University robotics groups need a wheeled base that drives itself about offices and corridors, so that they can work on navigation without first building a vehicle. This is an indoor research robot base with its own computer, radio link, distance sensing, touch sensing and batteries. It also carries a laser scanner.

The scanner is fixed: 155 mm wide, 156 deep and 185 high, 4.5 kg, 24 V, 20 W, with serial data. Each side has two M6 threads, 26 and 50 mm from its back and 41 above its foot. It looks forward with a clear view.

The base runs on dry, level, hard floors among people and furniture. Users need switches, charging and serial ports within reach on top, and a stop switch that cuts the drive but leaves the computer running. It must charge while switched off. Batteries must come out without disturbing the equipment on top. Laboratory staff service it with hand tools.

It is a middle-priced product: cost matters, but less than reliability and repair. The maker is a small machine builder with machining, sheet-metal, welding, printing and electronics benches, and the usual outside suppliers of castings, mouldings, extrusions, coatings and drives.

| Need | Target or limit |
|---|---|
| Yearly volume | 50 |
| Equipment on top, besides the scanner | 5 kg |
| Speed | 1 m/s |
| Speeding up, forward and backward, loaded | at least 1 m/s² |
| Running time at 90 W mean, 24 V | 3 h |
| Stopping from full speed with the drive cut | within 0.5 m |
| Turning on the spot | inside a 700 mm circle |
| Width, with leads | at most 500 mm |
| Height, with scanner and leads | at most 700 mm |
| Mass with scanner | at most 35 kg |
| Clearance under the body | at least 10 mm |
| Distance sensing | 0.2 to 5 m, all round, bearings at most 30° apart |
| Touch sensing | any upright obstacle over 250 mm tall, wherever the body meets it |

---

## What the loads come to

I plan on 30 kg with the scanner, so 35 kg with 5 kg on top. Rolling drag at 2% is 35 × 9.81 × 0.02 = 7 N. Speeding up at 1 m/s² therefore needs 42 N at the floor. Three hours at 90 W is 270 Wh.

## Two driven wheels and one castor

Two driven wheels on one axle line let the base turn on the spot. Steered wheels would need more drives and more room. A single castor behind makes three points, which all touch any floor. A fourth roller in front could lift a driven wheel at a floor joint.

The price is tipping forward in braking, so the weight must lie aft. Two sealed 12 V, 18 Ah batteries give 432 Wh and weigh 12 kg. One stands behind the motors and the other lies over the castor. I estimate the loaded centre of mass at 55 mm behind the axle and 209 mm high. The castor then lifts at 9.81 × 55 / 209 = 2.6 m/s². Moving the upright battery to 60 mm ahead of the axle would shift the centre by 6 × 120 / 35 = 21 mm, and the castor would lift at 1.6 m/s². That is less than the brakes can give.

Equipment ahead of the scanner must stay low, out of its view. The base itself leaves it clear: ahead of the mirror only the aerial and screw heads stand on the deck, at most 10 mm high against 52 for the scanner's mouth. With 5 kg at the deck's front edge the centre moves forward by 195 × 5 / 35 = 28 mm, and the castor lifts at 9.81 × 27 / 209 = 1.3 m/s². A tall load has to stand farther back, where it asks less. Two runners under the tray therefore reach 140 mm ahead of the axle, 11.5 mm clear of the floor so that they don't lift a driven wheel. They catch the base after 5°, with its centre still 17 mm behind the axle. It would go on over them only at 9.81 × (129 + 17) / 211 = 6.8 m/s², and braking gives 2.4.

By then the pitching has gathered about 10 N m × 0.087 = 0.9 J. Each runner is a 40 × 7 mm bar that stands out 35 mm from the tray. At 240 MPa it bears 2.2 kN and gives 0.59 mm, which is 0.66 J, or 1.3 J for the pair.

Both batteries behind the axle reach 268 mm back, past the 195 mm radius of the drum above. I accept a rear box that sticks out, and taper its sides by 15°. The corner of its bumper sweeps a radius of 305 mm.

## Drives that meet in the middle

A 200 mm wheel at 1 m/s turns at 10 rad/s. Through 24:1 the motor turns at 240 rad/s. At 0.06 N m/A and 1.2 ohms it needs 14.4 + 4.8 = 19.2 V at 4 A, or about 22 V with the loss in its bridge, which nearly full batteries cover.

| Direction | Current | Torque per wheel | Force at the floor |
|---|---|---|---|
| Forward | 4 A | 0.06 × 24 × 0.81 × 4 = 4.67, taken as 4.6 N m | 92 N |
| Backward | 2.4 A | 2.8 N m | 56 N |

The lower backward limit also caps braking from forward travel. There the gear losses help, and the wheels give 4.3 N m each, or 86 N. That is 2.5 m/s² at 35 kg, or about 2.2 by an estimate that counts the rotors' inertia. Rolling drag adds 0.2, which still stays under the 2.6 at which the castor lifts.

Gearhead, motor and encoder are 134 mm long. Two of them end to end leave 20 mm between their tails, so no belt is needed. Parallel motors with belts would take larger motors, but add pulleys and tensioning.

## Keeping the wheel's load off the gearhead

In hard braking each wheel may carry half the weight, 172 N. The tyre's middle lies 28 mm outside the gearhead's face. On the bare 8 mm shaft that is 4.8 N m, or 96 MPa before the keyway and any shock. I therefore put a flanged steel hub in two 6902 bearings in a turned housing, and the gearhead gives torque only. The wheel is dished over the housing, so the tyre's middle lies 5.5 mm outside the outer bearing's middle.

Housing, hub and gearmotor form a cartridge that enters its side plate from outside through a 48 mm seat. The bearings' middles are only 14 mm apart, so blows on the tyre's side load them most.

## Side plates, tray and drum

At 50 a year, moulds for large covers do not pay. The body is cut and folded sheet between two machined plates. The 6061 side plates are 8 mm thick, which leaves 2 mm beside the M4 threads in their edges. One pattern serves left and right, because every hole in the faces runs through. A 3 mm 5052 tray closes the bottom. Its screws also hold the two runners, which are alike at both ends, so that one piece serves both sides.

Above sits a 390 mm drum: a 3 mm floor, a 1.5 mm rolled wall welded to it, eight posts and a 3 mm deck. The wall stops 0.3 mm below the deck, so the deck rests on the posts. The scanner hangs between two angle brackets, bolted to its own side threads. These stand on four spacers, which hold it 28 mm above the deck.

## A battery drawer

Lifting the batteries out upward would mean clearing the deck. Instead the rear box, its castor and a cradle for the upright battery form one drawer. It slides out backward after four M5 screws are removed. Loops in the leads let it come 130 mm before the plugs are parted. Unpropped, the rest would then lean 5° forward onto the runners, or backward under a heavy load at the deck's rear, and the brief doesn't allow that disturbance. Two plywood boards, 400 × 70 × 10 mm, must therefore come with the base, and aren't in the model yet. Before the drawer is drawn, they are slid in from the side under both runners and up to the tyres, one ahead and one behind, so they chock the wheels too. The base can then settle by 1.5 mm at 114 mm from the axle, or 0.8°. Even 5 kg at the deck's edge can't tip it over a board: 5 × 81 = 405 kg mm stands against about 15 × 104 = 1560 for the rest.

The box is 2 mm steel. It takes the castor's knocks, and its weight is useful there.

## Seeing and feeling all round

Twelve transducers would just meet 30°. Sixteen give 22.5° and mount in pairs on eight folded retainers. One ranging module serves all of them through relays, which saves fifteen modules. The cost is time: at 5 m an echo takes 29 ms, so a full round takes 0.47 s, in which the robot can travel 0.47 m.

Touch comes from ribbon switches inside a hollow neoprene strip. One length rings the drum and another wraps the rear box.

The tyres' shoulders stand 210 mm from the drum's axis at four points. That is 3 mm outside a ring glued straight to the drum, so a post there would meet rubber first. A solid neoprene strip, 10 mm thick, therefore packs the ring out to 217 mm. Even with all 7 mm of its hollow squeezed flat, the ring still reaches 210 mm, and its switch closes before that.

## Electronics, leads and stopping

The motor board sits on the tray, with its bridge chips screwed to an angle that leads heat into the metal. Power, controller and sonar boards lie on the drum's floor, partly under a shelf with the PC, disk and radio. The charger feeds the batteries' side of the main switch, so the robot charges while switched off. Its inlet, both switches and two serial ports, one of them taken by the scanner, are within reach on the deck, behind the scanner. Battery, motor-board, encoder and rear bumper leads rise through two grommets. Sonar leads run separately round the wall. Slack in the panel's leads lets the deck lift about 90 mm. The scanner's two leads rise from the panel straight to its plugs, clear of the switches. Hung over the drum's edge they would lie before three rear transducers, and a connector there could snag, so the supply lead has only the outlet's own plug.

The stop switch drops a latching relay, and the logic stays live. Each motor then lies on 4.7 ohms: 14.4 V / 5.9 ohms = 2.4 A, or 86 N in all at first, falling with speed. Without any drag the stop takes mv²/F = 35 / 86 = 0.41 m, or about 0.45 m with the rotors' inertia; rolling drag shortens it to under 0.4 m.

## Order of assembly

The tray gets its motor board, then the side plates, with the runners under them. The drum is built aside and screwed down, and its boards and shelf follow. The drive cartridges enter from outside and are plugged in through the open front. The drawer is built on the bench and slid in. Front cover, wheels, deck and scanner close the job. Hex keys and spanners also take out batteries, boards and drives; only new wheel bearings need a press.

## Check against the brief

| Target | Verdict |
|---|---|
| 50 a year | suits laser, folding and turning; not costed |
| 5 kg on top | not shown yet: with its centre low and over the axle, braking at 2.2 + 0.2 = 2.4 m/s² comes close to the 2.6 that lifts the castor, so the centre of mass must be measured; behind the axle there is more room, but well ahead of it the load lets hard braking lift the castor, and the runners catch the base after 5°, which is to be tested |
| 1 m/s | met: steady travel needs about 15 V, and nearly empty batteries give 21 |
| 1 m/s² | met; the worst case is backward, (56 − 7) / 35 = 1.4, or about 1.2 with the rotors' inertia |
| 3 h at 90 W | met with new batteries: about 80% of the 20-hour rating at 3.75 A, 0.8 × 432 = 346 against 270 Wh; aged ones to be tested, and replaced once they give less |
| Stop in 0.5 m | met by calculation: about 0.45 m without drag, or 0.47 at 32 + 5 = 37 kg, and under 0.4 with drag; to be tested |
| 700 mm circle | met, 610 mm |
| Width 500 mm | met, 434 mm over the bumper ring |
| Height 700 mm | met, 578 mm to the scanner's plugs and about 600 with leads |
| 35 kg | not shown: I planned 30 kg, but a sum of estimates gives nearer 32, too close to the limit for a guess, so it must be weighed |
| 10 mm clearance | 11.5 mm under the runners as drawn, but not shown under load: the tyres' squeeze may take only 1.5 there and must be worked out, and the runners thinned if it takes more |
| Distance sensing | spacing met, 22.5°; the module's rated 0.15 to 10.7 m suffices if its blanking is cut short for echoes from under 0.4 m; the scanner's leads run above the deck, clear of every transducer; to be tested |
| Touch sensing | met: both strips lie below 250 mm, and the ring reaches 217 − 7 = 210 mm squeezed flat, as far out as the tyres' shoulders |

There is no holding brake, so on a ramp a stopped robot creeps, but the brief's floors are level. The margin against lifting the castor is thin, and rests on an estimated centre of mass. Past it the runners catch the base, but they may scuff the floor. That stays open: if the measured centre lies too far forward, a steel plate must go onto the back of the rear box, below its bumper, and count towards the 35 kg, and the buyer must say whether heavy equipment may be kept off the deck's front. The answer isn't in yet.

design.py (build123d, millimetres) builds the pieces and their assembly, and ends with product, the parts list, where each made piece names the folder of its shop programs. Its other words: bodies: what moves as one, the first standing still; joins: how the copies of a body hold; joints: a tree, each at 0 in the pose drawn; couples: gears, screws, belts and cables; rolls: how it runs on the floor; cables: drawn only; order: each copy with the way it comes from, and how far; show: about six seconds of the product at work; along: threaded on before the wire is fixed; carries: the load of its use; yearly: how many are made in a year; spec: the ratings, loads, sizes and flows of such a product; drives: what moves each axis; tools: tool points with their payload; unit: two parts of one bought reducer or screw. Part 1 of 3:

FILE: design.py
"""Super Scout II: a two-wheel indoor research base with a sonar ring, bumpers and a laser scanner. +y is forward."""

import math

from build123d import *


# ---- Sheet and fasteners
THIN, SHEET, PLATE = 1.5, 2, 3
BEND_R = {THIN: 1.5, SHEET: 2, PLATE: 4}
CLEAR = {3: 3.4, 4: 4.5, 5: 5.5, 6: 6.6}
PITCH = {3: 0.5, 4: 0.7, 5: 0.8, 6: 1.0}
TAP_DRILL = {3: 2.5, 4: 3.3, 5: 4.2, 6: 5.0}
CLINCH = {4: (5.4, 7.9, 2), 6: (8.7, 11, 4)}  # self-clinching nuts: shank, body, height
STANDOFF_D, STANDOFF_L = 4.2, 12
LEAD_IN = 0.5
EDGE_BREAK = 0.3  # the outer sheets are too large to tumble, and are brushed on both faces while flat

# ---- Wheels
WHEEL_D, TYRE_W, TYRE_EDGE_R, TRACK = 200, 30, 6, 344
AXLE_Z = WHEEL_D / 2
RIM_D = 178
DISH_D, DISH_R, WEB_T = 170, 3, 5
RIM_GROOVE_W, RIM_GROOVE_DEEP = 5, 1.5  # keys the tyre

# ---- Lower body
BODY_X, CLEARANCE, DRUM_BOTTOM = 148, 15, 206
TRAY_UNDER = CLEARANCE + 3.5  # heads and nuts hang below it
SIDE_T, SIDE_FRONT, SIDE_REAR = 8, 112, -132
TRAY_TOP = TRAY_UNDER + PLATE
TRAY_X, TRAY_REAR = BODY_X + 3, -109
SKID_H, SKID_RELIEF = 20, 3  # the tray's turned-up nose
BAY_X = BODY_X - SIDE_T - 1  # skid and cradle pass between the side plates
SIDE_WINDOW_D, SIDE_WINDOW_R, SIDE_WINDOW_ANGLES = 42, 66, range(45, 226, 45)  # lighten the side plates, behind the wheels
SIDE_LEAD_IN = 2  # for the rear box's tabs
SIDE_MID = BODY_X - SIDE_T / 2
TRAY_SCREW_Y, FLOOR_SCREW_Y = (-96, -5, 86), (-100, -35, 30, 95)  # the tray's are evenly spaced, for the runners
RUNNER_W, RUNNER_T, RUNNER_FRONT, RUNNER_NOSE = 40, 7, 140, 3
RUNNER_SEAT, RUNNER_BORE_D = 4, 9  # metal over the sunk heads of the tray's screws
EDGE_THREAD, EDGE_DRILL = 11, 15
COVER_Y, COVER_WRAP, COVER_SCREW_Y, COVER_SCREW_Z = SIDE_FRONT + THIN, 26, 97, (42, 180)
COVER_BOTTOM, COVER_TOP = TRAY_TOP + 0.5, DRUM_BOTTOM - 3
COVER_SLOT, COVER_SLOT_PITCH, COVER_SLOTS, COVER_SLOT_Z = (40, 4), 12, 9, 60  # air for the motor board
LEAD_GAP = 14  # off the side plate's corner, for the rear bumper's leads

# ---- Drive cartridge; z runs outward from the gearhead's face
GEAR_X, RATIO = BODY_X - 4, 24
GEAR_D, GEAR_L, GEAR_PILOT_D, GEAR_PCD = 42, 46, 25, 36  # face of a 42 mm planetary gearhead
MOTOR_D, MOTOR_L, ENCODER_D, ENCODER_L = 40, 70, 36, 18
SHAFT_D, SHAFT_L, KEY_W, KEY_L, KEY_Z, KEY_SEAT, KEYWAY_TO = 8, 25, 2, 18, 14, 2.8, 5  # key to DIN 6885
BEARING_D, BEARING_OD, BEARING_W = 15, 28, 7  # 6902
SHOULDER_L, END_FLOAT = 5, 0.2
SPACER_L, SPACER_BORE, COLLAR_D, COLLAR_L = 7, 15.1, BEARING_OD - 0.6, 3
JOURNAL_END = SHOULDER_L + 2 * BEARING_W + SPACER_L
HOUSING_L = JOURNAL_END + END_FLOAT
BEARING_Z = (SHOULDER_L, JOURNAL_END - BEARING_W)
SEAT_D, SPIGOT_L, FLANGE_D, FLANGE_T, FLANGE_PCD, NOSE_D = 48, BODY_X - GEAR_X, 78, 5, 64, 44
SLIP, BEARING_GRIP = 0.04, 0.01  # off a spigot; on the bearing journal
DOWEL_D, DOWEL_L, DOWEL_PRESS_D, DOWEL_SLIP_D = 4, 12, 3.98, 4.2
RETAINER_BORE, RETAINER_THREAD, RETAINER_DRILL = 25, 6, 9
CLIP_GROOVE_D, CLIP_T, CLIP_GROOVE_W = 14.3, 1, 1.1  # DIN 471
WHEEL_FACE = TRACK / 2 + TYRE_W / 2 - GEAR_X
HUB_START, HUB_SHOULDER_D, HUB_FLANGE_D, HUB_FLANGE_T = 2.5, 18.5, 52, 6
HUB_FACE = WHEEL_FACE - WEB_T
HUB_PILOT_D, HUB_BORE_D, HUB_PCD, ACCESS_D, CSK_D = 20, 12, 38, 6.5, 11.2

# ---- Rear box
BOX_BOTTOM, BOX_TOP, BOX_REAR, BOX_KNEE, BOX_ANGLE = 54, 192, -273, -138, 15
BOX_PLAY = 0.1  # room for the coats; the tabs spring over the side plates' lead-ins
BOX_X = BODY_X + BOX_PLAY + SHEET
BOX_SIDE_L = (BOX_KNEE - BOX_REAR) / math.cos(math.radians(BOX_ANGLE))
BOX_REAR_X = BOX_X - (BOX_KNEE - BOX_REAR) * math.tan(math.radians(BOX_ANGLE))
BOX_TAB_END, BOX_SCREW_Y, BOX_SCREW_Z = -113, -124, (67, 179)
BOX_FLOOR = BOX_BOTTOM + SHEET
BOX_SEAM, BOX_RELIEF, CORNER_NOTCH = 1.8, 5, 9  # walls, floor bends and the walls' top ends stop this far from a corner
LEDGE_W, LEDGE_FROM, LEDGE_TO, LEDGE_SCREWS, LEDGE_SCREW_IN = 22, 14, 84, (26, 72), 14  # under the lid
LID_LIP_TOP = DRUM_BOTTOM - 3

# ---- Caster and its bridge
CASTER_Y, CASTER_H, CASTER_D, CASTER_W, TRAIL = -163, 82, 60, 22, 20
CASTER_PLATE, CASTER_PLATE_T, CASTER_HOLES, CASTER_ROOM_R = 60, 2.5, 46, 54
BRIDGE_X, BRIDGE_FOOT_X, BRIDGE_Y, BRIDGE_L, BRIDGE_SCREWS, BRIDGE_SCREW_Y = 65, 90, -194, 132, (164, 96), -200

# ---- Cradle: with the rear box it makes one drawer for both batteries
CRADLE_FRONT, CRADLE_WALL, CRADLE_REAR, CRADLE_NOSE = -24, -103, -176, 10
CRADLE_TOP = TRAY_TOP + SHEET
ARM_IN, ARM_OUT, CRADLE_SCREW_X, CRADLE_SCREW_Y = 92, 130, 116, (-148, -166)

# ---- Batteries
BATTERY = (181, 76, 167)  # 12 V 18 Ah, M5 terminals
NOTCH, TERMINAL, TERMINAL_H = (24, 22, 18), (79, 27), 2
LUG_T, LUG_L, LUG_D = 1, 22, 6
PAD, STRAP_PAD_L, PAD_SQUEEZE = (120, 28, 5), 176, 1.5
WASHER_T, BOOT_WALL = 0.5, 1.5
FRONT_BATTERY_Y, REAR_BATTERY_BACK = -60, BOX_REAR + SHEET + 3
FRONT_BATTERY_Z, REAR_BATTERY_Z = CRADLE_TOP + PAD[2], CASTER_H + PLATE + PAD[2]
REAR_BATTERY_Y = REAR_BATTERY_BACK + BATTERY[2] / 2
FRONT_PAD_PITCH, REAR_PAD_PITCH, BUFFER_T = 40, 92, 3
STOP_Y, STOP_L, STOP_FOOT, STOP_H, STOP_SCREW_PITCH, STOP_SCREW_OUT = FRONT_BATTERY_Y + BATTERY[1] / 2, 120, 24, 45, 90, 15
STRAP_W, STRAP_X, STRAP_SCREW_X, STRAP_FOOT_X = 30, BATTERY[0] / 2 + 1, 102, 109
FRONT_STRAP_H = FRONT_BATTERY_Z + BATTERY[2] + PAD[2] - PAD_SQUEEZE - CRADLE_TOP
REAR_STRAP_H = REAR_BATTERY_Z + BATTERY[1] + PAD[2] - PAD_SQUEEZE - BOX_FLOOR
FUSE, PACK_PLUG, PACK_PITCH = (36, 22, 14), (44, 17, 9), 8

# ---- Drum; angles count from dead astern toward +x
DRUM_D, DECK_TOP = 390, 340
DRUM_R = DRUM_D / 2
FLOOR_TOP, DECK_UNDER = DRUM_BOTTOM + PLATE, DECK_TOP - PLATE
POST_L = DECK_UNDER - FLOOR_TOP
WALL_H = DECK_UNDER - DRUM_BOTTOM - 0.3  # the deck bears on the posts alone
FLOOR_R, TAB_W, TAB_PLAY = DRUM_R - THIN - 0.2, 16, 0.4  # the floor lies inside the wall
SONARS, SONAR_Z, SONAR_HOLE_D = 16, 250, 39
SONAR_STEP = 360 / SONARS
SONAR_ANGLES = [k * SONAR_STEP for k in range(SONARS)]
VENT_ANGLES, VENT_Z, VENT_D = SONAR_ANGLES[::2], 297, 5
VENT_HOLES = [(-22, 0), (-11, 12), (11, 12), (22, 0), (11, -12), (-11, -12)]
POST_ANGLES = [a - SONAR_STEP / 2 for a in VENT_ANGLES]
PAIR_ANGLES = [a + SONAR_STEP / 2 for a in VENT_ANGLES]
SEAM_ANGLE = POST_ANGLES[4]  # the wall's weld lies over a front post
TAB_ANGLES = [a for a in POST_ANGLES if a != SEAM_ANGLE]
POST_D = 12
POST_R = FLOOR_R - POST_D / 2
SONAR_FLANGE_D, SONAR_FLANGE_T, SONAR_BACK_D, SONAR_BACK_L, SONAR_TAG_L = 43, 3, 32, 4, 9
SONAR_SEAT_R = math.sqrt((DRUM_R - THIN) ** 2 - (SONAR_FLANGE_D / 2) ** 2) - SONAR_FLANGE_T
KEEPER_HALF, KEEPER_HOLE_D, KEEPER_FOOT_W, KEEPER_FOOT_L, KEEPER_SCREW_R, KEEPER_SET = 24, SONAR_BACK_D + 0.4, 22, 20, 176, 3
TAPE_D, TAPE_T = 42, 1
KEEPER_R = SONAR_SEAT_R - TAPE_T
GROMMET_HOLE_D, GROMMET_X, GROMMET_Y = 26, 116, 8

# ---- Bumpers: a hollow neoprene strip round a ribbon switch
STRIP_W, STRIP_H, STRIP_R, STRIP_WALL = 12, 15, 5, 2.5
RING_Z, REAR_STRIP_Z, STRIP_CORNER_R, STRIP_START = 215, 185, 18, 4
RING_PACK = 10  # the tyres' shoulders stand 3 outside an unpacked ring, and its hollow can be squeezed by 7
RING_R = DRUM_R + RING_PACK + STRIP_W / 2
RING_GAP, RING_LEAD_ANGLE, RING_LEAD_IN = 0.3, PAIR_ANGLES[5], 4  # degrees: the ends butt, and the lead leaves behind the strip near one of them
RING_HOLE_D, STRIP_HOLE_D = 6, 4
RIBBON_W, RIBBON_H, RIBBON_R = 5, 8, 2  # 1 clear all round while it is drawn in

# ---- Boards: centre, size, mounting holes
PCB_T, PCB_CORNER_R, PCB_HOLE_D = 1.6, 3, 3.2
BOARDS = {
    "power": ((0, -95, DRUM_BOTTOM + STANDOFF_L), (170, 84), [(x, y) for x in (-80, 0, 80) for y in (-37, 37)]),
    "controller": ((-35, 2, DRUM_BOTTOM + STANDOFF_L), (120, 84), [(x, y) for x in (-55, 55) for y in (-37, 37)]),
    "sonar": ((0, 98, DRUM_BOTTOM + STANDOFF_L), (130, 80), [(x, y) for x in (-60, 60) for y in (-35, 35)]),
    "motor": ((0, 54, TRAY_UNDER + STANDOFF_L), (170, 80), [*[(x, y) for x in (-70, 70) for y in (-35, 35)], (0, -35)]),
    "ranger": ((63, 18, DRUM_BOTTOM + STANDOFF_L), (56, 45), [(x, y) for x in (-24, 24) for y in (-18, 18)]),
}
PLUG_SERIES = {  # pitch, end walls, depth, height, rows
    "PH": (2, 1.9, 4.5, 8, 1), "XH": (2.5, 2.4, 5.8, 10, 1), "VH": (3.96, 0, 8.6, 16.5, 1), "MF": (3, 3.7, 7.4, 17.6, 2), "MG": (5.7, 2.7, 12.5, 26, 2),
}
PLUG_NAMES = {"PH": "JST PH 2 A", "XH": "JST XH 250 V", "VH": "JST VH 10 A", "MF": "Micro-Fit 3.0 600 V", "MG": "Mega-Fit 23 A"}
HEAVY_PIN_HOLE_D, PLUG_PEGS = {"VH": 1.7, "MG": 1.8}, {"MG": [(3.5, -5.6)]}  # the peg clocks its header on the board
# On each board, sockets of one series and pin count have one pin-out and one voltage
SOCKETS = {  # use: board, reference, series, ways, x, y, turn
    "battery": ("power", "J1", "VH", 2, 76, 14, 90),
    "main switch": ("power", "J2", "MG", 2, 76, -14, 180),
    "stop switch": ("power", "J3", "MF", 2, 28, -36, 90),
    "motor feed": ("power", "J4", "VH", 3, 56, 34, 0),
    "pc supply": ("power", "J5", "VH", 4, -76, -16, 90),
    "logic supply": ("power", "J6", "XH", 8, -62, 36, 0),
    "radio supply": ("power", "J7", "XH", 2, -76, 14, 90),
    "outlet": ("power", "J8", "VH", 2, -56, -35, 0),
    "charge": ("power", "J9", "VH", 2, 14, -35, 0),
    "lamp": ("power", "J10", "PH", 2, 42, -36, 0),
    "logic in": ("controller", "J1", "XH", 8, -27, -36, 0),
    "left encoder": ("controller", "J2", "XH", 4, -53, -20, 90),
    "right encoder": ("controller", "J3", "XH", 4, -53, 20, 90),
    "drive out": ("controller", "J4", "XH", 10, -24, 36, 0),
    "ring": ("controller", "J5", "XH", 6, 8, 36, 0),
    "rear strip": ("controller", "J6", "PH", 4, -53, 0, 90),
    "sonar link": ("controller", "J7", "XH", 5, 34, 36, 0),
    "pc link": ("controller", "J8", "XH", 3, 34, -36, 0),
    "sonar in": ("sonar", "J1", "XH", 5, -22, -34, 0),
    "ranging": ("sonar", "J2", "MF", 8, 24, -33, 0),
    "right sonars": ("sonar", "J3", "MF", 16, 58, 0, 90),
    "left sonars": ("sonar", "J4", "MF", 16, -58, 0, 270),
    "drive supply": ("motor", "J1", "VH", 3, 0, -14, 0),
    "left motor": ("motor", "J2", "VH", 2, -64, -12, 180),
    "right motor": ("motor", "J3", "VH", 2, 64, -12, 0),
    "drive in": ("motor", "J4", "XH", 10, -28, -18, 0),
}
ANGLE_BAR = (40, 50, 4)  # foot, upright, wall
SINK_L, SINK_Y, SINK_SCREWS, SINK_SCREW_IN = 90, 94.5, 60, 22
CHIP_X, CHIP_HOLE_Z, CHIP_TAB_T, CHIP_PITCH, CHIP_ROWS = 24, 19, 1.6, 1.7, (4.5, 9.58)  # TO-220-11

# ---- Shelf and what it carries
SHELF_Z = 264
SHELF_TOP = SHELF_Z + SHEET
SHELF_HALF = [(118, -92), (153, -55), (153, 55), (105, 124), (26, 124)]
SHELF_POSTS = [(s * x, y) for s in (1, -1) for x, y in ((108, -78), (100, 64))]
FAN, FAN_T, FAN_HOLES, FAN_BORE, FAN_Y = 40, 10, 32, 36, 178
PC, PC_Y, PC_HOLES = (146, 203), 16, (136, 193)  # EBX
PC_Z = SHELF_Z + STANDOFF_L
PC_HEADER_H = 10
PC_HEADERS = {"supply": (-50, -92), "scanner": (-12, -92), "console": (16, -92), "base": (44, -92), "disk": (-66, -16), "radio": (64, -76), "fan": (34, 92)}
DISK, DISK_X, DISK_HOLES, MOUNT_HOLE_D, MOUNT_LIP, SLEEVE_D = (70, 100, 12.5), -115, (61.7, 76.6), 6, 2.5, 4  # 2.5 inch drive
RADIO, RADIO_X, RADIO_HOLES = (62, 100, 20), 115, 80

# ---- Deck fittings
PANEL, PANEL_Y, PANEL_R, PANEL_SCREWS = (160, 59), -149.5, 8, (147, 38)
WINDOW, WINDOW_Y, WINDOW_R = (134, 48), -151, 5
PANEL_TOP = DECK_TOP + THIN
PORTS = [(-12, -158, 90), (16, -136, 0)]  # DE-9 sockets
PORT_CUT, PORT_POSTS, JACK_POST_H = (19.6, 10.4), 25, 4.8
ROCKERS, ROCKER_CUT = [(54, -138), (53, -166)], (19.2, 12.9)
OUTLET_AT, OUTLET_CUT, OUTLET_H = (-55, -164), (17.2, 11.2), 22
LAMP_AT, LAMP_HOLE_D, JACK_AT, JACK_HOLE_D = (54, -152), 6.2, (20, -165), 8.2
HOOD_H, SLEEVE_UP, SLEEVE_OUT, SLEEVE_ANGLE = 46, 11, 24, 236  # the serial plug and the bent sleeve of its cable
SPARE_HOLES, SPARE_HOLE_D = [(-170, 10), (-135, 120)], 5
AERIAL_SOCKET_AT, AERIAL_HOLE_D, ELBOW_Z = (-22, -30), 10.2, 14
AERIAL, AERIAL_AT = (12, 92, 10), (174, 16)
COUPLER = (46, 13, 11)

# ---- Scanner
SCANNER, SCANNER_BACK, SPACER_H, SPACER_D = (155, 156, 185), -40, 28, 16
SCANNER_Z = DECK_TOP + SPACER_H
MOUTH_Y, MOUTH_Z, PLINTH_H = 58, (24, 106), 42
MIRROR_Y, WINDOW_CONE = 93, (50, 60)
LIP_TIP_H, LIP_ROOT_H, SCANNER_CORNER_R, SCANNER_EDGE_R = 10, 18, (6, 12), 4
SCANNER_SEAM_Y, SCANNER_SEAM = 45, 1
RECESS, RECESS_AT, BOSS_D, BOSS_Z = (26, 114, 3), (23, 111), 14, 121
MODULE, GLAND_H, MODULE_SCREW_X = (44, 38, 46), 25, 17
BRACKET_L, BRACKET_Y, BRACKET_PITCH, BRACKET_BOLT_OUT, BRACKET_SCREW_UP = 48, -2, 24, 28, 41

ON = (Align.CENTER, Align.CENTER, Align.MIN)
UNDER = (Align.CENTER, Align.CENTER, Align.MAX)
CUT = Mode.SUBTRACT


def polar(angle, r):
    """A place on the drum, angle degrees from dead astern."""
    return r * math.sin(math.radians(angle)), -r * math.cos(math.radians(angle))


def grid(pitch, centre=(0, 0)):
    return [(centre[0] + i * pitch[0] / 2, centre[1] + j * pitch[1] / 2) for i in (-1, 1) for j in (-1, 1)]


def bolt_circle(pcd, start=45):
    return [polar(start + 90 * k, pcd / 2) for k in range(4)]


def board_holes(*names):
    return [(BOARDS[n][0][0] + x, BOARDS[n][0][1] + y) for n in names for x, y in BOARDS[n][2]]


def folded(t, *corners):
    """Section of a folded sheet. One face runs through the corners; the metal lies to its left."""
    face = [Vector(c) for c in corners]
    ways = [(b - a).normalized() for a, b in zip(face, face[1:])]
    lefts = [Vector(-w.Y, w.X) for w in (ways[0], *ways, ways[-1])]
    back = [p + (m + n) * (t / (1 + m.dot(n))) for p, m, n in zip(face, lefts, lefts[1:])]
    with BuildSketch() as section:
        Polygon(*face, *back[::-1], align=None)
        for k in range(1, len(face) - 1):
            outer, inner = (face[k], back[k]) if ways[k - 1].cross(ways[k]).Z > 0 else (back[k], face[k])
            fillet(section.vertices().sort_by_distance(outer)[0], BEND_R[t] + t)
            fillet(section.vertices().sort_by_distance(inner)[0], BEND_R[t])
    return section.sketch


def half_section(*points):
    """Half the section of a round piece, as (radius, z)."""
    with BuildSketch(Plane.XZ) as section:
        Polygon(*points, align=None)
    return section.sketch


def rim(builder, d, z):
    """The circular edges of diameter d at height z about the piece's axis."""
    return [e for e in builder.edges().filter_by(GeomType.CIRCLE) if abs(2 * e.radius - d) < 1e-3 and (e.arc_center - Vector(0, 0, z)).length < 1e-3]


def cut_edges(builder, t):
    """Where the outline and the windows of a sheet of thickness t meet its two faces. Small holes and bend reliefs are left out."""
    beside = {}
    for face in builder.faces():
        for edge in face.edges():
            beside.setdefault(edge, []).append(face)
    large = lambda edge: edge.length > (40 if edge.is_closed else 3.5 * t)
    square = lambda edge, one, other: abs(one.normal_at(edge @ 0.5).dot(other.normal_at(edge @ 0.5))) < 0.5
    return [edge for edge, faces in beside.items() if large(edge) and square(edge, faces[0], faces[-1])]


# Hole patterns that two pieces share
POSTS = [polar(a, POST_R) for a in POST_ANGLES]
KEEPER_SCREWS = [polar(a, KEEPER_SCREW_R) for a in SONAR_ANGLES]
TRAY_SCREWS = [(s * SIDE_MID, y) for s in (1, -1) for y in TRAY_SCREW_Y]
FLOOR_SCREWS = [(s * SIDE_MID, y) for s in (1, -1) for y in FLOOR_SCREW_Y]
STRAP_STUDS = [(s * STRAP_SCREW_X, FRONT_BATTERY_Y) for s in (1, -1)]
CRADLE_SCREWS = [(s * CRADLE_SCREW_X, y) for s in (1, -1) for y in CRADLE_SCREW_Y]
REAR_STRAP_SCREWS = [(s * STRAP_SCREW_X, REAR_BATTERY_Y) for s in (1, -1)]
STOP_SCREWS = [(s * STOP_SCREW_PITCH / 2, STOP_Y + STOP_SCREW_OUT) for s in (1, -1)]
SINK_HOLES = [(s * SINK_SCREWS / 2, SINK_Y + ANGLE_BAR[2] - SINK_SCREW_IN) for s in (1, -1)]
BRIDGE_HOLES = grid(BRIDGE_SCREWS, (0, BRIDGE_SCREW_Y))
CASTER_BOLTS = grid((CASTER_HOLES, CASTER_HOLES), (0, CASTER_Y))
PANEL_HOLES = grid(PANEL_SCREWS, (0, PANEL_Y))
PC_POSTS = grid(PC_HOLES, (0, PC_Y))
DISK_MOUNTS = grid(DISK_HOLES, (DISK_X, 0))
RADIO_SCREWS = [(RADIO_X, s * RADIO_HOLES / 2) for s in (1, -1)]
GROMMETS = [(s * GROMMET_X, GROMMET_Y) for s in (1, -1)]
BRACKET_BOLTS = grid((SCANNER[0] + 2 * BRACKET_BOLT_OUT, BRACKET_PITCH), (0, BRACKET_Y))
DRUM_BOARDS = ("power", "controller", "sonar", "ranger")
SIDE_M5 = [*bolt_circle(FLANGE_PCD), *[(BOX_SCREW_Y, z - AXLE_Z) for z in BOX_SCREW_Z]]  # about the axle
SIDE_M4 = [(COVER_SCREW_Y, z - AXLE_Z) for z in COVER_SCREW_Z]
SIDE_WINDOWS = [polar(a, SIDE_WINDOW_R) for a in SIDE_WINDOW_ANGLES]
BEARING_SCREWS = bolt_circle(GEAR_PCD, 0)[::2]
SIDE_EDGE_HOLES = [((y, z - AXLE_Z, SIDE_T / 2), (0, out, 0)) for z, out, row in ((DRUM_BOTTOM, 1, FLOOR_SCREW_Y), (TRAY_TOP, -1, TRAY_SCREW_Y)) for y in row]

# The box's right wall: x outward, y up, z backward along it from the knee
BOX_WALL = Plane((BOX_X, BOX_KNEE, 0), x_dir=(*polar(90 - BOX_ANGLE, 1), 0), z_dir=(*polar(-BOX_ANGLE, 1), 0))


def by_wall(out, along):
    return tuple(BOX_WALL.from_local_coords((out, 0, along)))[:2]


LID_SCREWS = [(s * x, y) for s in (1, -1) for x, y in (by_wall(-LEDGE_SCREW_IN, a) for a in LEDGE_SCREWS)]
STRIP_CORNER = by_wall(STRIP_W / 2, BOX_SIDE_L + STRIP_W / 2 * math.tan(math.radians(90 - BOX_ANGLE) / 2))
STRIP_END = by_wall(STRIP_W / 2, STRIP_START)
STRIP_PATH = [STRIP_END, STRIP_CORNER, (-STRIP_CORNER[0], STRIP_CORNER[1]), (-STRIP_END[0], STRIP_END[1])]


# ================================================================ Lower body

def make_side_plate():
    """Origin on the axle; x forward, y up. Every hole in its faces runs through, so one piece serves both sides."""
    with BuildPart() as plate:
        with BuildSketch() as outline:
            with Locations((SIDE_REAR, TRAY_TOP - AXLE_Z)):
                Rectangle(SIDE_FRONT - SIDE_REAR, DRUM_BOTTOM - TRAY_TOP, align=Align.MIN)
            chamfer(outline.vertices().group_by(Axis.X)[0].sort_by(Axis.Y)[-1], LEAD_GAP)
            Circle(SEAT_D / 2, mode=CUT)
            with Locations(*SIDE_M5):
                Circle(5 / 2, mode=CUT)
            with Locations(*SIDE_M4):
                Circle(4 / 2, mode=CUT)
            with Locations((FLANGE_PCD / 2, 0)):
                Circle(DOWEL_PRESS_D / 2, mode=CUT)
            with Locations(*SIDE_WINDOWS):
                Circle(SIDE_WINDOW_D / 2, mode=CUT)
        extrude(amount=SIDE_T)
        chamfer(plate.edges().filter_by(Axis.Y).group_by(Axis.X)[0], SIDE_LEAD_IN)
        chamfer(rim(plate, SEAT_D, 0) + rim(plate, SEAT_D, SIDE_T), LEAD_IN)
        with Locations(*[Plane(at, z_dir=out) for at, out in SIDE_EDGE_HOLES]):
            Hole(4 / 2, EDGE_THREAD)
            Hole(TAP_DRILL[4] / 2, EDGE_DRILL)
    return plate.part


def make_tray(brushed=True):
    """The battery cradle slides on it. Its turned-up nose stiffens it over the runners"""
    root = SIDE_FRONT - BEND_R[PLATE] - PLATE - SKID_RELIEF
    with BuildPart() as tray:
        with BuildSketch():
            with Locations((0, TRAY_REAR)):
                RectangleRounded(2 * TRAY_X, root - TRAY_REAR, 3, align=(Align.CENTER, Align.MIN))
            with Locations(*TRAY_SCREWS, *SINK_HOLES):
                Circle(CLEAR[4] / 2, mode=CUT)
            with Locations(*STOP_SCREWS):
                Circle(CLINCH[4][0] / 2, mode=CUT)
            with Locations(*board_holes("motor")):
                Circle(STANDOFF_D / 2, mode=CUT)
        extrude(amount=PLATE)
        extrude(Plane.YZ * folded(PLATE, (root - 1, 0), (SIDE_FRONT, 0), (SIDE_FRONT, SKID_H)), amount=BAY_X, both=True)
        if brushed:
            chamfer(cut_edges(tray, PLATE), EDGE_BREAK)
    return tray.part


def make_runner():
    """One under each side plate catches the base if hard braking lifts the caster. Alike at both ends, so one piece serves both sides"""
    with BuildPart() as runner:
        with Locations((TRAY_X - SIDE_MID, 0)):
            Box(RUNNER_W, 2 * (RUNNER_FRONT - TRAY_SCREW_Y[1]), RUNNER_T, align=(Align.MAX, Align.CENTER, Align.MIN))
        chamfer(runner.edges().filter_by(Axis.X).group_by(Axis.Z)[0], RUNNER_NOSE)
        with Locations(*[(0, y - TRAY_SCREW_Y[1]) for y in TRAY_SCREW_Y]):
            Hole(CLEAR[4] / 2)
            Cylinder(RUNNER_BORE_D / 2, RUNNER_T - RUNNER_SEAT, align=ON, mode=CUT)
    return runner.part


def make_battery_cradle():
    """Carries the upright battery ahead of the rear box, guides the box between the side plates and closes the bay"""
    rise, apron, gap = BOX_BOTTOM - TRAY_TOP, BOX_KNEE - SHEET, CASTER_ROOM_R + 4
    with BuildPart() as cradle:
        step = folded(SHEET, (CRADLE_REAR, rise - SHEET), (CRADLE_WALL, rise - SHEET), (CRADLE_WALL, 0), (CRADLE_FRONT, 0))
        extrude(Plane.YZ * step, amount=BAY_X, both=True)
        with BuildSketch():
            half = [(ARM_IN, apron), (ARM_IN, CRADLE_REAR), (ARM_OUT, CRADLE_REAR), (BAY_X, apron), (BAY_X, CRADLE_FRONT - CRADLE_NOSE), (BAY_X - CRADLE_NOSE, CRADLE_FRONT)]
            Polygon(*half, *[(-x, y) for x, y in half[::-1]], align=None)
            with Locations(*CRADLE_SCREWS):
                Circle(CLEAR[4] / 2, mode=CUT)
            with Locations(*STRAP_STUDS):
                Circle(4 / 2, mode=CUT)
        extrude(amount=rise, mode=Mode.INTERSECT)
        with Locations((0, CRADLE_WALL, rise)):  # room for the caster
            Box(2 * gap, 2 * CASTER_ROOM_R, 2 * (BEND_R[SHEET] + SHEET), align=UNDER, mode=CUT)
    return cradle.part


def make_front_cover(brushed=True):
    """Wraps round the side plates' front edges"""
    back, height = COVER_Y - COVER_WRAP, COVER_TOP - COVER_BOTTOM
    with BuildPart() as cover:
        extrude(folded(THIN, (-BODY_X, back), (-BODY_X, COVER_Y), (BODY_X, COVER_Y), (BODY_X, back)), amount=height, dir=(0, 0, 1))
        with BuildSketch(Plane.YZ):
            with Locations(*[(COVER_SCREW_Y, z - COVER_BOTTOM) for z in COVER_SCREW_Z]):
                Circle(CLEAR[4] / 2)
        extrude(amount=BOX_X, both=True, mode=CUT)
        with BuildSketch(Plane.XZ.offset(-COVER_Y)):
            with Locations((0, COVER_SLOT_Z - COVER_BOTTOM)), GridLocations(COVER_SLOT_PITCH, 0, COVER_SLOTS, 1):
                SlotOverall(*COVER_SLOT, rotation=90)
        extrude(amount=SHEET, both=True, mode=CUT)
        if brushed:
            chamfer(cut_edges(cover, THIN), EDGE_BREAK)
    return cover.part


def make_rear_box(brushed=True):
    """A floor with three walls folded up, in steel: it takes the caster's blows and keeps the weight aft. z = 0 is its underside."""
    height, turn = BOX_TOP - BOX_BOTTOM, BEND_R[SHEET] + SHEET
    first, last = by_wall(-turn, SHEET), by_wall(-turn, BOX_SIDE_L - BOX_RELIEF)
    rear_end = (BOX_REAR_X - BOX_RELIEF, BOX_REAR + turn)
    with BuildPart() as box:
        # Right half of the floor, open round the caster
        with BuildSketch():
            Polygon((0, rear_end[1]), rear_end, last, first, (0, first[1]), align=None)
            with Locations((0, CASTER_Y + CASTER_ROOM_R)):
                SlotCenterToCenter(2 * CASTER_ROOM_R, 2 * CASTER_ROOM_R, rotation=90, mode=CUT)
            with Locations(*BRIDGE_HOLES, *REAR_STRAP_SCREWS, *CRADLE_SCREWS):
                Circle(CLINCH[4][0] / 2, mode=CUT)
        extrude(amount=SHEET)
        # Back wall
        extrude(Plane.YZ * folded(SHEET, (BOX_REAR, turn + 1), (BOX_REAR, 0), (BOX_REAR + turn + 1, 0)), amount=rear_end[0], dir=(1, 0, 0))
        with Locations((0, BOX_REAR, turn)):
            Box(BOX_REAR_X - BOX_SEAM, SHEET, height - turn, align=Align.MIN)
        # Side wall, with the tab that lies on the side plate
        extrude(BOX_WALL.offset(SHEET) * folded(SHEET, (-turn - 1, 0), (0, 0), (0, turn + 1)), amount=BOX_SIDE_L - BOX_RELIEF - SHEET, dir=BOX_WALL.z_dir)
        wall = folded(SHEET, by_wall(0, BOX_SIDE_L - BOX_SEAM), (BOX_X, BOX_KNEE), (BOX_X, BOX_TAB_END))
        extrude(Plane.XY.offset(turn) * wall, amount=height - turn, dir=(0, 0, 1))
        with Locations(*[Plane((BOX_X, BOX_SCREW_Y, z - BOX_BOTTOM), z_dir=(1, 0, 0)) for z in BOX_SCREW_Z]):
            Hole(CLEAR[5] / 2, SHEET + 1)
        # The corner is cut back under the bumper's bend
        with Locations((BOX_REAR_X, BOX_REAR, REAR_STRIP_Z - STRIP_H / 2 - BOX_BOTTOM)):
            with Locations(Pos(-CORNER_NOTCH, 0)):
                Box(CORNER_NOTCH, SHEET, STRIP_H, align=Align.MIN, mode=CUT)
            with Locations(Rot(0, 0, 90 - BOX_ANGLE)):
                Box(CORNER_NOTCH, SHEET, STRIP_H, align=Align.MIN, mode=CUT)
        # Ledge for the lid, between two reliefs
        with BuildSketch(BOX_WALL.offset(LEDGE_FROM - SHEET)):
            with Locations((0, height)):
                Rectangle(3 * SHEET, 2 * (turn + SHEET))
        extrude(amount=LEDGE_TO - LEDGE_FROM + 2 * SHEET, mode=CUT)
        ledge = folded(SHEET, (0, height - turn - SHEET), (0, height), (-LEDGE_W, height))
        extrude(BOX_WALL.offset(LEDGE_FROM) * ledge, amount=LEDGE_TO - LEDGE_FROM, dir=BOX_WALL.z_dir)
        with Locations(*[(x, y, height) for x, y in LID_SCREWS]):
            Hole(CLINCH[4][0] / 2, SHEET + 1)
        mirror(about=Plane.YZ)
        if brushed:
            chamfer(cut_edges(box, SHEET), EDGE_BREAK)
    return box.part


def make_box_lid(brushed=True):
    """Its lip closes the gap under the drum."""
    turn = BEND_R[THIN] + THIN
    with BuildPart() as lid:
        with BuildSketch() as top:
            Polygon((-BOX_X, BOX_KNEE), (-BOX_REAR_X, BOX_REAR), (BOX_REAR_X, BOX_REAR), (BOX_X, BOX_KNEE), align=None)
            fillet(top.vertices().group_by(Axis.Y)[0], STRIP_CORNER_R - STRIP_W / 2)
            with Locations(*LID_SCREWS):
                Circle(CLEAR[4] / 2, mode=CUT)
        extrude(amount=THIN)
        lip = folded(THIN, (BOX_KNEE - 1, 0), (BOX_KNEE + turn, 0), (BOX_KNEE + turn, LID_LIP_TOP - BOX_TOP))
        extrude(Plane.YZ * lip, amount=BODY_X - SHEET, both=True)
        if brushed:
            chamfer(cut_edges(lid, THIN), EDGE_BREAK)
    return lid.part


def make_caster_bridge():
    """A hat section that stands on the box's floor. The caster's studs are flush on top, under the battery"""
    rise = CASTER_H - BOX_FLOOR
    with BuildPart() as bridge:
        hat = folded(PLATE, (-BRIDGE_FOOT_X, 0), (-BRIDGE_X, 0), (-BRIDGE_X, rise), (BRIDGE_X, rise), (BRIDGE_X, 0), (BRIDGE_FOOT_X, 0))
        extrude(Plane.XZ.offset(-BRIDGE_Y) * hat, amount=BRIDGE_L / 2, both=True)
        with Locations(*BRIDGE_HOLES):
            Hole(CLEAR[4] / 2)
        with Locations(*CASTER_BOLTS):
            Hole(6 / 2)
    return bridge.part


def strap(rise):
    with BuildPart() as band:
        hat = folded(THIN, (-STRAP_FOOT_X, 0), (-STRAP_X, 0), (-STRAP_X, rise), (STRAP_X, rise), (STRAP_X, 0), (STRAP_FOOT_X, 0))
        extrude(Plane.XZ * hat, amount=STRAP_W / 2, both=True)
        with Locations((STRAP_SCREW_X, 0), (-STRAP_SCREW_X, 0)):
            Hole(CLEAR[4] / 2, THIN + 1)
    return band.part


def make_front_strap():
    """Draws the upright battery down on its pads"""
    return strap(FRONT_STRAP_H)


def make_rear_strap():
    """Draws the lying battery down on the bridge"""
    return strap(REAR_STRAP_H)


def make_battery_stop():
    """One on the tray and one under the drum keep both batteries off the motors in a collision"""
    with BuildPart() as stop:
        extrude(Plane.YZ * folded(SHEET, (0, STOP_H), (0, 0), (STOP_FOOT, 0)), amount=STOP_L / 2, both=True)
        with Locations(*[(s * STOP_SCREW_PITCH / 2, STOP_SCREW_OUT) for s in (1, -1)]):
            Hole(CLEAR[4] / 2)
    return stop.part


def foam_strip(length, thickness):
    with BuildPart() as strip:
        with BuildSketch():
            RectangleRounded(length, PAD[1], 2)
        extrude(amount=thickness)
    return strip.part


def make_battery_pad():
    """Two under each battery"""
    return foam_strip(PAD[0], PAD[2])


def make_strap_pad():
    """Reaches to the strap's legs, where the strap is stiff"""
    return foam_strip(STRAP_PAD_L, PAD[2])


def make_battery_buffer():
    """Ahead of the lying battery and behind it"""
    return foam_strip(PAD[0], BUFFER_T)


def angle_section():
    foot, upright, wall = ANGLE_BAR
    with BuildSketch(Plane.YZ) as section:
        Polygon((0, 0), (foot, 0), (foot, wall), (wall, wall), (wall, upright), (0, upright), align=None)
    return section.sketch


CHIP_SCREW_UP = BOARDS["motor"][0][2] + PCB_T + CHIP_HOLE_Z - TRAY_TOP


def make_heat_sink():
    """Leads the bridges' heat into the tray"""
    with BuildPart() as sink:
        extrude(angle_section(), amount=SINK_L / 2, both=True)
        with Locations(*[(s * SINK_SCREWS / 2, SINK_SCREW_IN) for s in (1, -1)]):
            Hole(4 / 2)
        with Locations(*[Plane((s * CHIP_X, 0, CHIP_SCREW_UP), z_dir=(0, -1, 0)) for s in (1, -1)]):
            Hole(3 / 2)
    return sink.part


# ================================================================ Wheel drive

def make_bearing_housing():
    """Pilots in the side plate and on the gearhead, and holds both wheel bearings"""
    spigot, flange_top = SEAT_D - SLIP, SPIGOT_L + FLANGE_T
    with BuildPart() as housing:
        revolve(half_section((GEAR_PILOT_D / 2, 0), (spigot / 2, 0), (spigot / 2, SPIGOT_L), (FLANGE_D / 2, SPIGOT_L), (FLANGE_D / 2, flange_top), (NOSE_D / 2, flange_top),
                             (NOSE_D / 2, HOUSING_L), (BEARING_OD / 2, HOUSING_L), (BEARING_OD / 2, SHOULDER_L), (GEAR_PILOT_D / 2, SHOULDER_L)), Axis.Z)
        ends = [(spigot, 0), (GEAR_PILOT_D, 0), (FLANGE_D, SPIGOT_L), (FLANGE_D, flange_top), (NOSE_D, HOUSING_L), (BEARING_OD, HOUSING_L)]
        chamfer([e for d, z in ends for e in rim(housing, d, z)], LEAD_IN)
        with Locations(*bolt_circle(GEAR_PCD)):
            Hole(CLEAR[3] / 2)
        with Locations(*bolt_circle(FLANGE_PCD)):
            Hole(CLEAR[5] / 2)
        with Locations((0, FLANGE_PCD / 2)):
            Hole(DOWEL_SLIP_D / 2)
        with Locations(*[(x, y, HOUSING_L) for x, y in BEARING_SCREWS]):
            Hole(3 / 2, RETAINER_THREAD)
            Hole(TAP_DRILL[3] / 2, RETAINER_DRILL)
    return housing.part


def make_bearing_spacer():
    """Lies between the inner rings and takes the press's force past the balls. Its collar centres it in the seat until the hub is in"""
    with BuildPart() as spacer:
        Cylinder(HUB_SHOULDER_D / 2, SPACER_L, align=ON)
        with Locations((0, 0, SPACER_L / 2)):
            Cylinder(COLLAR_D / 2, COLLAR_L)
        Hole(SPACER_BORE / 2)
        chamfer([e for s in (1, -1) for e in rim(spacer, COLLAR_D, (SPACER_L + s * COLLAR_L) / 2) + rim(spacer, SPACER_BORE, (1 + s) * SPACER_L / 2)], LEAD_IN)
    return spacer.part


def make_bearing_retainer():
    """Two screws of its own hold and clock it while the hub is pressed in"""
    with BuildPart() as ring:
        with BuildSketch():
            Circle(NOSE_D / 2 + 1)
            Circle(RETAINER_BORE / 2, mode=CUT)
            with Locations(*bolt_circle(GEAR_PCD), *BEARING_SCREWS):
                Circle(CLEAR[3] / 2, mode=CUT)
        extrude(amount=SHEET)
    return ring.part


JOURNAL_D, HUB_SPIGOT_D = BEARING_D + BEARING_GRIP, HUB_PILOT_D - SLIP


def make_hub():
    """A flanged stub axle, keyed to the gearhead's shaft. A hex key reaches the gearhead's screws through its flange"""
    back = HUB_FACE - HUB_FLANGE_T
    with BuildPart() as hub:
        revolve(half_section((SHAFT_D / 2, HUB_START), (JOURNAL_D / 2, HUB_START), (JOURNAL_D / 2, JOURNAL_END), (HUB_SHOULDER_D / 2, JOURNAL_END), (HUB_SHOULDER_D / 2, back),
                             (HUB_FLANGE_D / 2, back), (HUB_FLANGE_D / 2, HUB_FACE), (HUB_SPIGOT_D / 2, HUB_FACE), (HUB_SPIGOT_D / 2, WHEEL_FACE), (HUB_BORE_D / 2, WHEEL_FACE),
                             (HUB_BORE_D / 2, JOURNAL_END), (SHAFT_D / 2, JOURNAL_END)), Axis.Z)
        ends = [(JOURNAL_D, HUB_START), (SHAFT_D, HUB_START), (HUB_FLANGE_D, back), (HUB_FLANGE_D, HUB_FACE), (HUB_SPIGOT_D, WHEEL_FACE)]
        chamfer([e for d, z in ends for e in rim(hub, d, z)], 0.3)
        with BuildSketch(Plane.XY.offset(SHOULDER_L)):  # circlip groove
            Circle(BEARING_OD / 2)
            Circle(CLIP_GROOVE_D / 2, mode=CUT)
        extrude(amount=-CLIP_GROOVE_W, mode=CUT)
        Box(KEYWAY_TO, KEY_W, JOURNAL_END, align=(Align.MIN, Align.CENTER, Align.MIN), mode=CUT)
        with Locations(*bolt_circle(HUB_PCD, 0)):
            Hole(5 / 2)
        with Locations(*bolt_circle(GEAR_PCD)):
            Hole(ACCESS_D / 2)
    return hub.part


def make_wheel_disc():
    """Flat outside, dished inside round the bearing housing. z = 0 is the tyre's middle."""
    w = TYRE_W / 2
    with BuildPart() as disc:
        Cylinder(RIM_D / 2, TYRE_W)
        with Locations((0, 0, w - WEB_T)):
            Cylinder(DISH_D / 2, TYRE_W, align=UNDER, mode=CUT)
        fillet(rim(disc, DISH_D, w - WEB_T), DISH_R)
        with BuildSketch():
            Circle(WHEEL_D / 2)
            Circle(RIM_D / 2 - RIM_GROOVE_DEEP, mode=CUT)
        extrude(amount=RIM_GROOVE_W / 2, both=True, mode=CUT)
        Hole(HUB_PILOT_D / 2)
        chamfer(rim(disc, HUB_PILOT_D, w - WEB_T), LEAD_IN)
        with Locations(*[(x, y, w) for x, y in bolt_circle(HUB_PCD, 0)]):
            CounterSinkHole(CLEAR[5] / 2, CSK_D / 2, counter_sink_angle=90)
    return disc.part


def make_tyre():
    """Solid rubber, moulded on the disc."""
    with BuildPart() as tyre:
        Cylinder(WHEEL_D / 2, TYRE_W)
        fillet(tyre.edges().filter_by(GeomType.CIRCLE), TYRE_EDGE_R)
        Hole(RIM_D / 2)
        with BuildSketch():
            Circle(RIM_D / 2)
            Circle(RIM_D / 2 - RIM_GROOVE_DEEP, mode=CUT)
        extrude(amount=RIM_GROOVE_W / 2, both=True)
    return tyre.part


# ================================================================ Drum

def make_drum_floor(brushed=True):
    """Backs the wall behind the bumper; its tabs carry and clock the wall"""
    with BuildPart() as floor:
        with BuildSketch():
            Circle(FLOOR_R)
            with Locations(*[Location(polar(a, DRUM_R), a) for a in TAB_ANGLES]):
                Rectangle(TAB_W, 4 * THIN)
            Circle(DRUM_R, mode=Mode.INTERSECT)
            with Locations(*POSTS, *FLOOR_SCREWS, *SHELF_POSTS):
                Circle(CLEAR[4] / 2, mode=CUT)
            with Locations(*KEEPER_SCREWS):
                Circle(3 / 2, mode=CUT)
            with Locations(*STOP_SCREWS):
                Circle(CLINCH[4][0] / 2, mode=CUT)
            with Locations(*board_holes(*DRUM_BOARDS)):
                Circle(STANDOFF_D / 2, mode=CUT)
            with Locations(*GROMMETS):
                Circle(GROMMET_HOLE_D / 2, mode=CUT)
        extrude(amount=PLATE)
        if brushed:
            chamfer(cut_edges(floor, PLATE), EDGE_BREAK)
    return floor.part


# Holes of the wall: angle, height above its lower edge, diameter
WALL_HOLES = [*[(a, SONAR_Z - DRUM_BOTTOM, SONAR_HOLE_D) for a in SONAR_ANGLES],
              *[(a + math.degrees(u / DRUM_R), VENT_Z + v - DRUM_BOTTOM, VENT_D) for a in VENT_ANGLES for u, v in VENT_HOLES],
              (RING_LEAD_ANGLE, RING_Z - DRUM_BOTTOM, RING_HOLE_D)]


def make_drum_wall():
    """Rolled and butt-welded, set down on the floor's tabs and welded to the floor from below."""
    with BuildPart() as wall:
        Cylinder(DRUM_R, WALL_H, align=ON)
        Hole(DRUM_R - THIN)
        places = lambda size: [Plane((*polar(a, DRUM_R), z), z_dir=(*polar(a, 1), 0)) for a, z, d in WALL_HOLES if d == size]
        for size in (SONAR_HOLE_D, RING_HOLE_D):
            with Locations(*places(size)):
                Hole(size / 2, 4 * THIN)
        with Locations(*[Location(polar(a, DRUM_R), a) for a in TAB_ANGLES]):  # notches for the tabs
            Box(TAB_W + TAB_PLAY, 4 * THIN, PLATE, align=ON, mode=CUT)
        chamfer(cut_edges(wall, THIN), EDGE_BREAK)
        with Locations(*places(VENT_D)):
            CounterSinkHole(VENT_D / 2, VENT_D / 2 + EDGE_BREAK, 4 * THIN, counter_sink_angle=90)
    return wall.part


def make_post():
    """Carries the deck"""
    with BuildPart() as post:
        Cylinder(POST_D / 2, POST_L, align=ON)
        chamfer(post.edges().filter_by(GeomType.CIRCLE), LEAD_IN)
        with Locations(Plane.XY.offset(POST_L), Plane((0, 0, 0), z_dir=(0, 0, -1))):
            Hole(4 / 2, EDGE_THREAD)
            Hole(TAP_DRILL[4] / 2, EDGE_DRILL)
    return post.part


def make_sonar_retainer():
    """Carries two transducers, and is pushed along its slots until they touch the wall. The origin is the drum's axis"""
    half, up = SONAR_STEP / 2, SONAR_Z - FLOOR_TOP
    facets = [Plane((*polar(s * half, KEEPER_R), 0), x_dir=(*polar(s * half, -1), 0), z_dir=(*polar(s * half + 90, 1), 0)) for s in (-1, 1)]  # x inward, y up
    tips = [tuple(f.from_local_coords((0, 0, s * KEEPER_HALF)))[:2] for f, s in zip(facets, (-1, 1))]
    with BuildPart() as keeper:
        band = folded(THIN, tips[0], polar(0, KEEPER_R / math.cos(math.radians(half))), tips[1])
        extrude(Plane.XY.offset(up) * band, amount=KEEPER_HALF, both=True)
        for facet in facets:
            extrude(facet * folded(THIN, (0, up), (0, 0), (KEEPER_FOOT_L, 0)), amount=KEEPER_FOOT_W / 2, both=True)
            with Locations(Plane(facet.from_local_coords((0, up)), z_dir=facet.x_dir)):
                Hole(KEEPER_HOLE_D / 2, 2 * THIN)
        with BuildSketch():
            with Locations(polar(half, KEEPER_SCREW_R), polar(-half, KEEPER_SCREW_R)):
                SlotCenterToCenter(KEEPER_SET, CLEAR[3], rotation=90)
        extrude(amount=THIN, mode=CUT)
    return keeper.part


def make_sonar_tape():
    """A ring of double-sided foam tape that holds a transducer on its retainer"""
    with BuildPart() as tape:
        with BuildSketch():
            Circle(TAPE_D / 2)
            Circle(KEEPER_HOLE_D / 2, mode=CUT)
        extrude(amount=TAPE_T)
    return tape.part


def strip_section(plane, ribbon=False):
    """x is outward; the ribbon lies against the strip's bonded side."""
    with BuildSketch(plane) as section:
        if ribbon:
            with Locations((STRIP_WALL + (RIBBON_W - STRIP_W) / 2, 0)):
                RectangleRounded(RIBBON_W, RIBBON_H, RIBBON_R)
        else:
            RectangleRounded(STRIP_W, STRIP_H, STRIP_R)
            RectangleRounded(STRIP_W - 2 * STRIP_WALL, STRIP_H - 2 * STRIP_WALL, STRIP_R - STRIP_WALL, mode=CUT)
    return section.sketch


RING_START = RING_LEAD_ANGLE - RING_LEAD_IN


def ring_strip(ribbon):
    start = Plane((*polar(RING_START, RING_R), 0), x_dir=(*polar(RING_START, 1), 0), z_dir=(*polar(RING_START + 90, 1), 0))
    with BuildPart() as strip:
        revolve(strip_section(start, ribbon), Axis.Z, 360 - RING_GAP)
        if not ribbon:
            with Locations(Plane((*polar(RING_LEAD_ANGLE, DRUM_R + RING_PACK), 0), z_dir=(*polar(RING_LEAD_ANGLE, -1), 0))):  # way of the lead
                Hole(STRIP_HOLE_D / 2, STRIP_W / 2)
    return strip.part


def rear_strip(ribbon):
    with BuildPart() as strip:
        with BuildLine() as path:
            FilletPolyline(*STRIP_PATH, radius=STRIP_CORNER_R)
        sweep(strip_section(Plane((*STRIP_END, 0), x_dir=BOX_WALL.x_dir, z_dir=BOX_WALL.z_dir), ribbon), path.line)
    return strip.part


def make_ring_packing():
    """A solid strip that holds the bumper ring out past the tyres' shoulders"""
    with BuildPart() as packing:
        Cylinder(DRUM_R + RING_PACK, STRIP_H)
        Hole(DRUM_R)
        with Locations(Plane((*polar(RING_LEAD_ANGLE, DRUM_R + RING_PACK), 0), z_dir=(*polar(RING_LEAD_ANGLE, 1), 0))):  # way of the lead
            Hole(STRIP_HOLE_D / 2, RING_PACK + 1)
    return packing.part


def make_bumper_ring():
    return ring_strip(False)


def make_rear_bumper():
    return rear_strip(False)

def make_shelf():
    """Carries PC, disk and radio; its front tongue is folded up for the fan"""
    tongue, root = SHELF_HALF[-1][0], FAN_Y - BEND_R[SHEET] - SHEET
    with BuildPart() as shelf:
        with BuildSketch() as flat:
            half = [*SHELF_HALF, (tongue, root)]
            Polygon(*half, *[(-x, y) for x, y in half[::-1]], align=None)
            fillet(flat.vertices().filter_by(lambda v: v.Y < root - 1), 6)
            with Locations(*SHELF_POSTS):
                Circle(CLEAR[4] / 2, mode=CUT)
            with Locations(*PC_POSTS):
                Circle(STANDOFF_D / 2, mode=CUT)
            with Locations(*DISK_MOUNTS):
                Circle(MOUNT_HOLE_D / 2, mode=CUT)
            with Locations(*RADIO_SCREWS):
                Circle(CLEAR[3] / 2, mode=CUT)
        extrude(amount=SHEET)
        extrude(Plane.YZ * folded(SHEET, (root - 1, 0), (FAN_Y, 0), (FAN_Y, VENT_Z - SHELF_Z + tongue)), amount=tongue, both=True)
        with BuildSketch(Plane.XZ.offset(-FAN_Y)):
            with Locations((0, VENT_Z - SHELF_Z)):
                Circle(FAN_BORE / 2)
                with Locations(*grid((FAN_HOLES, FAN_HOLES))):
                    Circle(CLEAR[3] / 2)
        extrude(amount=SHEET, mode=CUT)
    return shelf.part


def socket_pins(use):
    _, _, series, ways, x, y, turn = SOCKETS[use]
    pitch, *_, rows = PLUG_SERIES[series]
    pins = [((k - (ways / rows - 1) / 2) * pitch, ((rows - 1) / 2 - row) * pitch) for row in range(rows) for k in range(ways // rows)]
    return [tuple((Location((x, y), turn) * Pos(pin)).position)[:2] for pin in pins + PLUG_PEGS.get(series, [])]


def bare_board(name):
    heavy_sockets = {use: series for use, (on, _, series, *_) in SOCKETS.items() if on == name and series in HEAVY_PIN_HOLE_D}
    with BuildPart() as board:
        with BuildSketch():
            RectangleRounded(*BOARDS[name][1], PCB_CORNER_R)
            with Locations(*BOARDS[name][2]):
                Circle(PCB_HOLE_D / 2, mode=CUT)
            for use, series in heavy_sockets.items():
                with Locations(*socket_pins(use)):
                    Circle(HEAVY_PIN_HOLE_D[series] / 2, mode=CUT)
        extrude(amount=PCB_T)
    return board.part


def make_power_board():
    """Fuses, latching motor relay with its precharge, charge input and interlock, and the 5 V, 12 V and scanner converters"""
    return bare_board("power")


def make_controller_board():
    """Wheel loops, encoder counters, bumper inputs, beeper and the PC's serial line"""
    return bare_board("controller")


def make_sonar_board():
    """Switches the ranging module among the sixteen transducers"""
    return bare_board("sonar")


def make_motor_board():
    """Two H-bridges, each with its current limit and braking resistor"""
    return bare_board("motor")


# ================================================================ Deck

def make_deck(brushed=True):
    with BuildPart() as deck:
        with BuildSketch():
            Circle(DRUM_R)
            with Locations(*POSTS):
                Circle(CLEAR[4] / 2, mode=CUT)
            with Locations(*BRACKET_BOLTS):
                Circle(CLINCH[6][0] / 2, mode=CUT)
            with Locations(*SPARE_HOLES):
                Circle(SPARE_HOLE_D / 2, mode=CUT)
            with Locations(AERIAL_SOCKET_AT):
                Circle(AERIAL_HOLE_D / 2, mode=CUT)
            with Locations((0, WINDOW_Y)):
                RectangleRounded(*WINDOW, WINDOW_R, mode=CUT)
            with Locations(*PANEL_HOLES):
                Circle(3 / 2, mode=CUT)
        extrude(amount=PLATE)
        if brushed:
            chamfer(cut_edges(deck, PLATE), EDGE_BREAK)
    return deck.part


PORT_PLACES = [Location((x, y, 0), turn) for x, y, turn in PORTS]
PORT_SCREWS = [tuple((place * Pos(s * PORT_POSTS / 2, 0)).position)[:2] for place in PORT_PLACES for s in (1, -1)]


def make_connector_panel():
    with BuildPart() as panel:
        with BuildSketch():
            with Locations((0, PANEL_Y)):
                RectangleRounded(*PANEL, PANEL_R)
            with Locations(*PANEL_HOLES):
                Circle(CLEAR[3] / 2, mode=CUT)
            with Locations(*PORT_PLACES):  # DE-9, mounted from behind
                RectangleRounded(*PORT_CUT, 2, mode=CUT)
            with Locations(*PORT_SCREWS):
                Circle(3.1 / 2, mode=CUT)
            with Locations(*ROCKERS):
                Rectangle(*ROCKER_CUT, mode=CUT)
            with Locations(OUTLET_AT):
                Rectangle(*OUTLET_CUT, mode=CUT)
            with Locations(LAMP_AT):
                Circle(LAMP_HOLE_D / 2, mode=CUT)
            with Locations(JACK_AT):
                Circle(JACK_HOLE_D / 2, mode=CUT)
        extrude(amount=THIN)
    return panel.part


def make_scanner_bracket():
    with BuildPart() as bracket:
        extrude(angle_section(), amount=BRACKET_L / 2, both=True)
        with Locations(*[(s * BRACKET_PITCH / 2, BRACKET_BOLT_OUT) for s in (1, -1)]):
            Hole(CLEAR[6] / 2)
        with Locations(*[Plane((s * BRACKET_PITCH / 2, 0, BRACKET_SCREW_UP), z_dir=(0, -1, 0)) for s in (1, -1)]):
            Hole(CLEAR[6] / 2)
    return bracket.part


def make_scanner_spacer():
    with BuildPart() as spacer:
        Cylinder(SPACER_D / 2, SPACER_H, align=ON)
        chamfer(spacer.edges().filter_by(GeomType.CIRCLE), LEAD_IN)
        Hole(CLEAR[6] / 2)
    return spacer.part


# ================================================================ Bought: gearmotor and bearings

MOTOR_END = -GEAR_L - MOTOR_L
KEY_PLANE = Plane((KEY_SEAT, 0, KEY_Z), x_dir=(0, 0, 1), z_dir=(1, 0, 0))
SOCKET_OUT, SOCKET_DEEP, SOCKET_WALL, PLUG_BARB, PLUG_GRIP_L = 22.5, 5, 1.2, 0.4, 10  # the sockets pass the side plate's seat
MOTOR_SOCKET, ENCODER_SOCKET = (MOTOR_END + 8, 9, 5.5), (MOTOR_END - ENCODER_L / 2, 10.6, 3.5)  # z, and the mouth's two sizes


def socket_mouth(socket):
    """On a drive's front; z points out of the socket."""
    return Location(Plane((0, SOCKET_OUT, socket[0]), x_dir=(1, 0, 0), z_dir=(0, 1, 0)))


def plug_nose(socket, play):
    """With a key on one side and a latch on the other."""
    _, width, height = socket
    with BuildPart() as nose:
        Box(width - play, height - play, SOCKET_DEEP, align=UNDER)
        with Locations((0, -height / 2, 0)):
            Box(2 - play, 1 - play, SOCKET_DEEP, align=UNDER)
        with BuildSketch(Plane.YZ):
            Polygon((0, -SOCKET_DEEP), (height / 2 - play / 2, -SOCKET_DEEP), (height / 2 + PLUG_BARB, -SOCKET_DEEP / 2), (0, -SOCKET_DEEP / 2), align=None)
        extrude(amount=2 - play / 2, both=True)
    return nose.part


def socket_shell(socket):
    with BuildPart() as shell:
        Box(socket[1] + 2 * SOCKET_WALL, socket[2] + 2 * SOCKET_WALL, SOCKET_DEEP + SOCKET_WALL, align=UNDER)
    return shell.part


def make_drive_plug(socket):
    with BuildPart() as plug:
        add(plug_nose(socket, 0.1))
        Box(socket[1] + 2 * SOCKET_WALL, socket[2] + 2 * SOCKET_WALL, PLUG_GRIP_L, align=ON)
    return plug.part
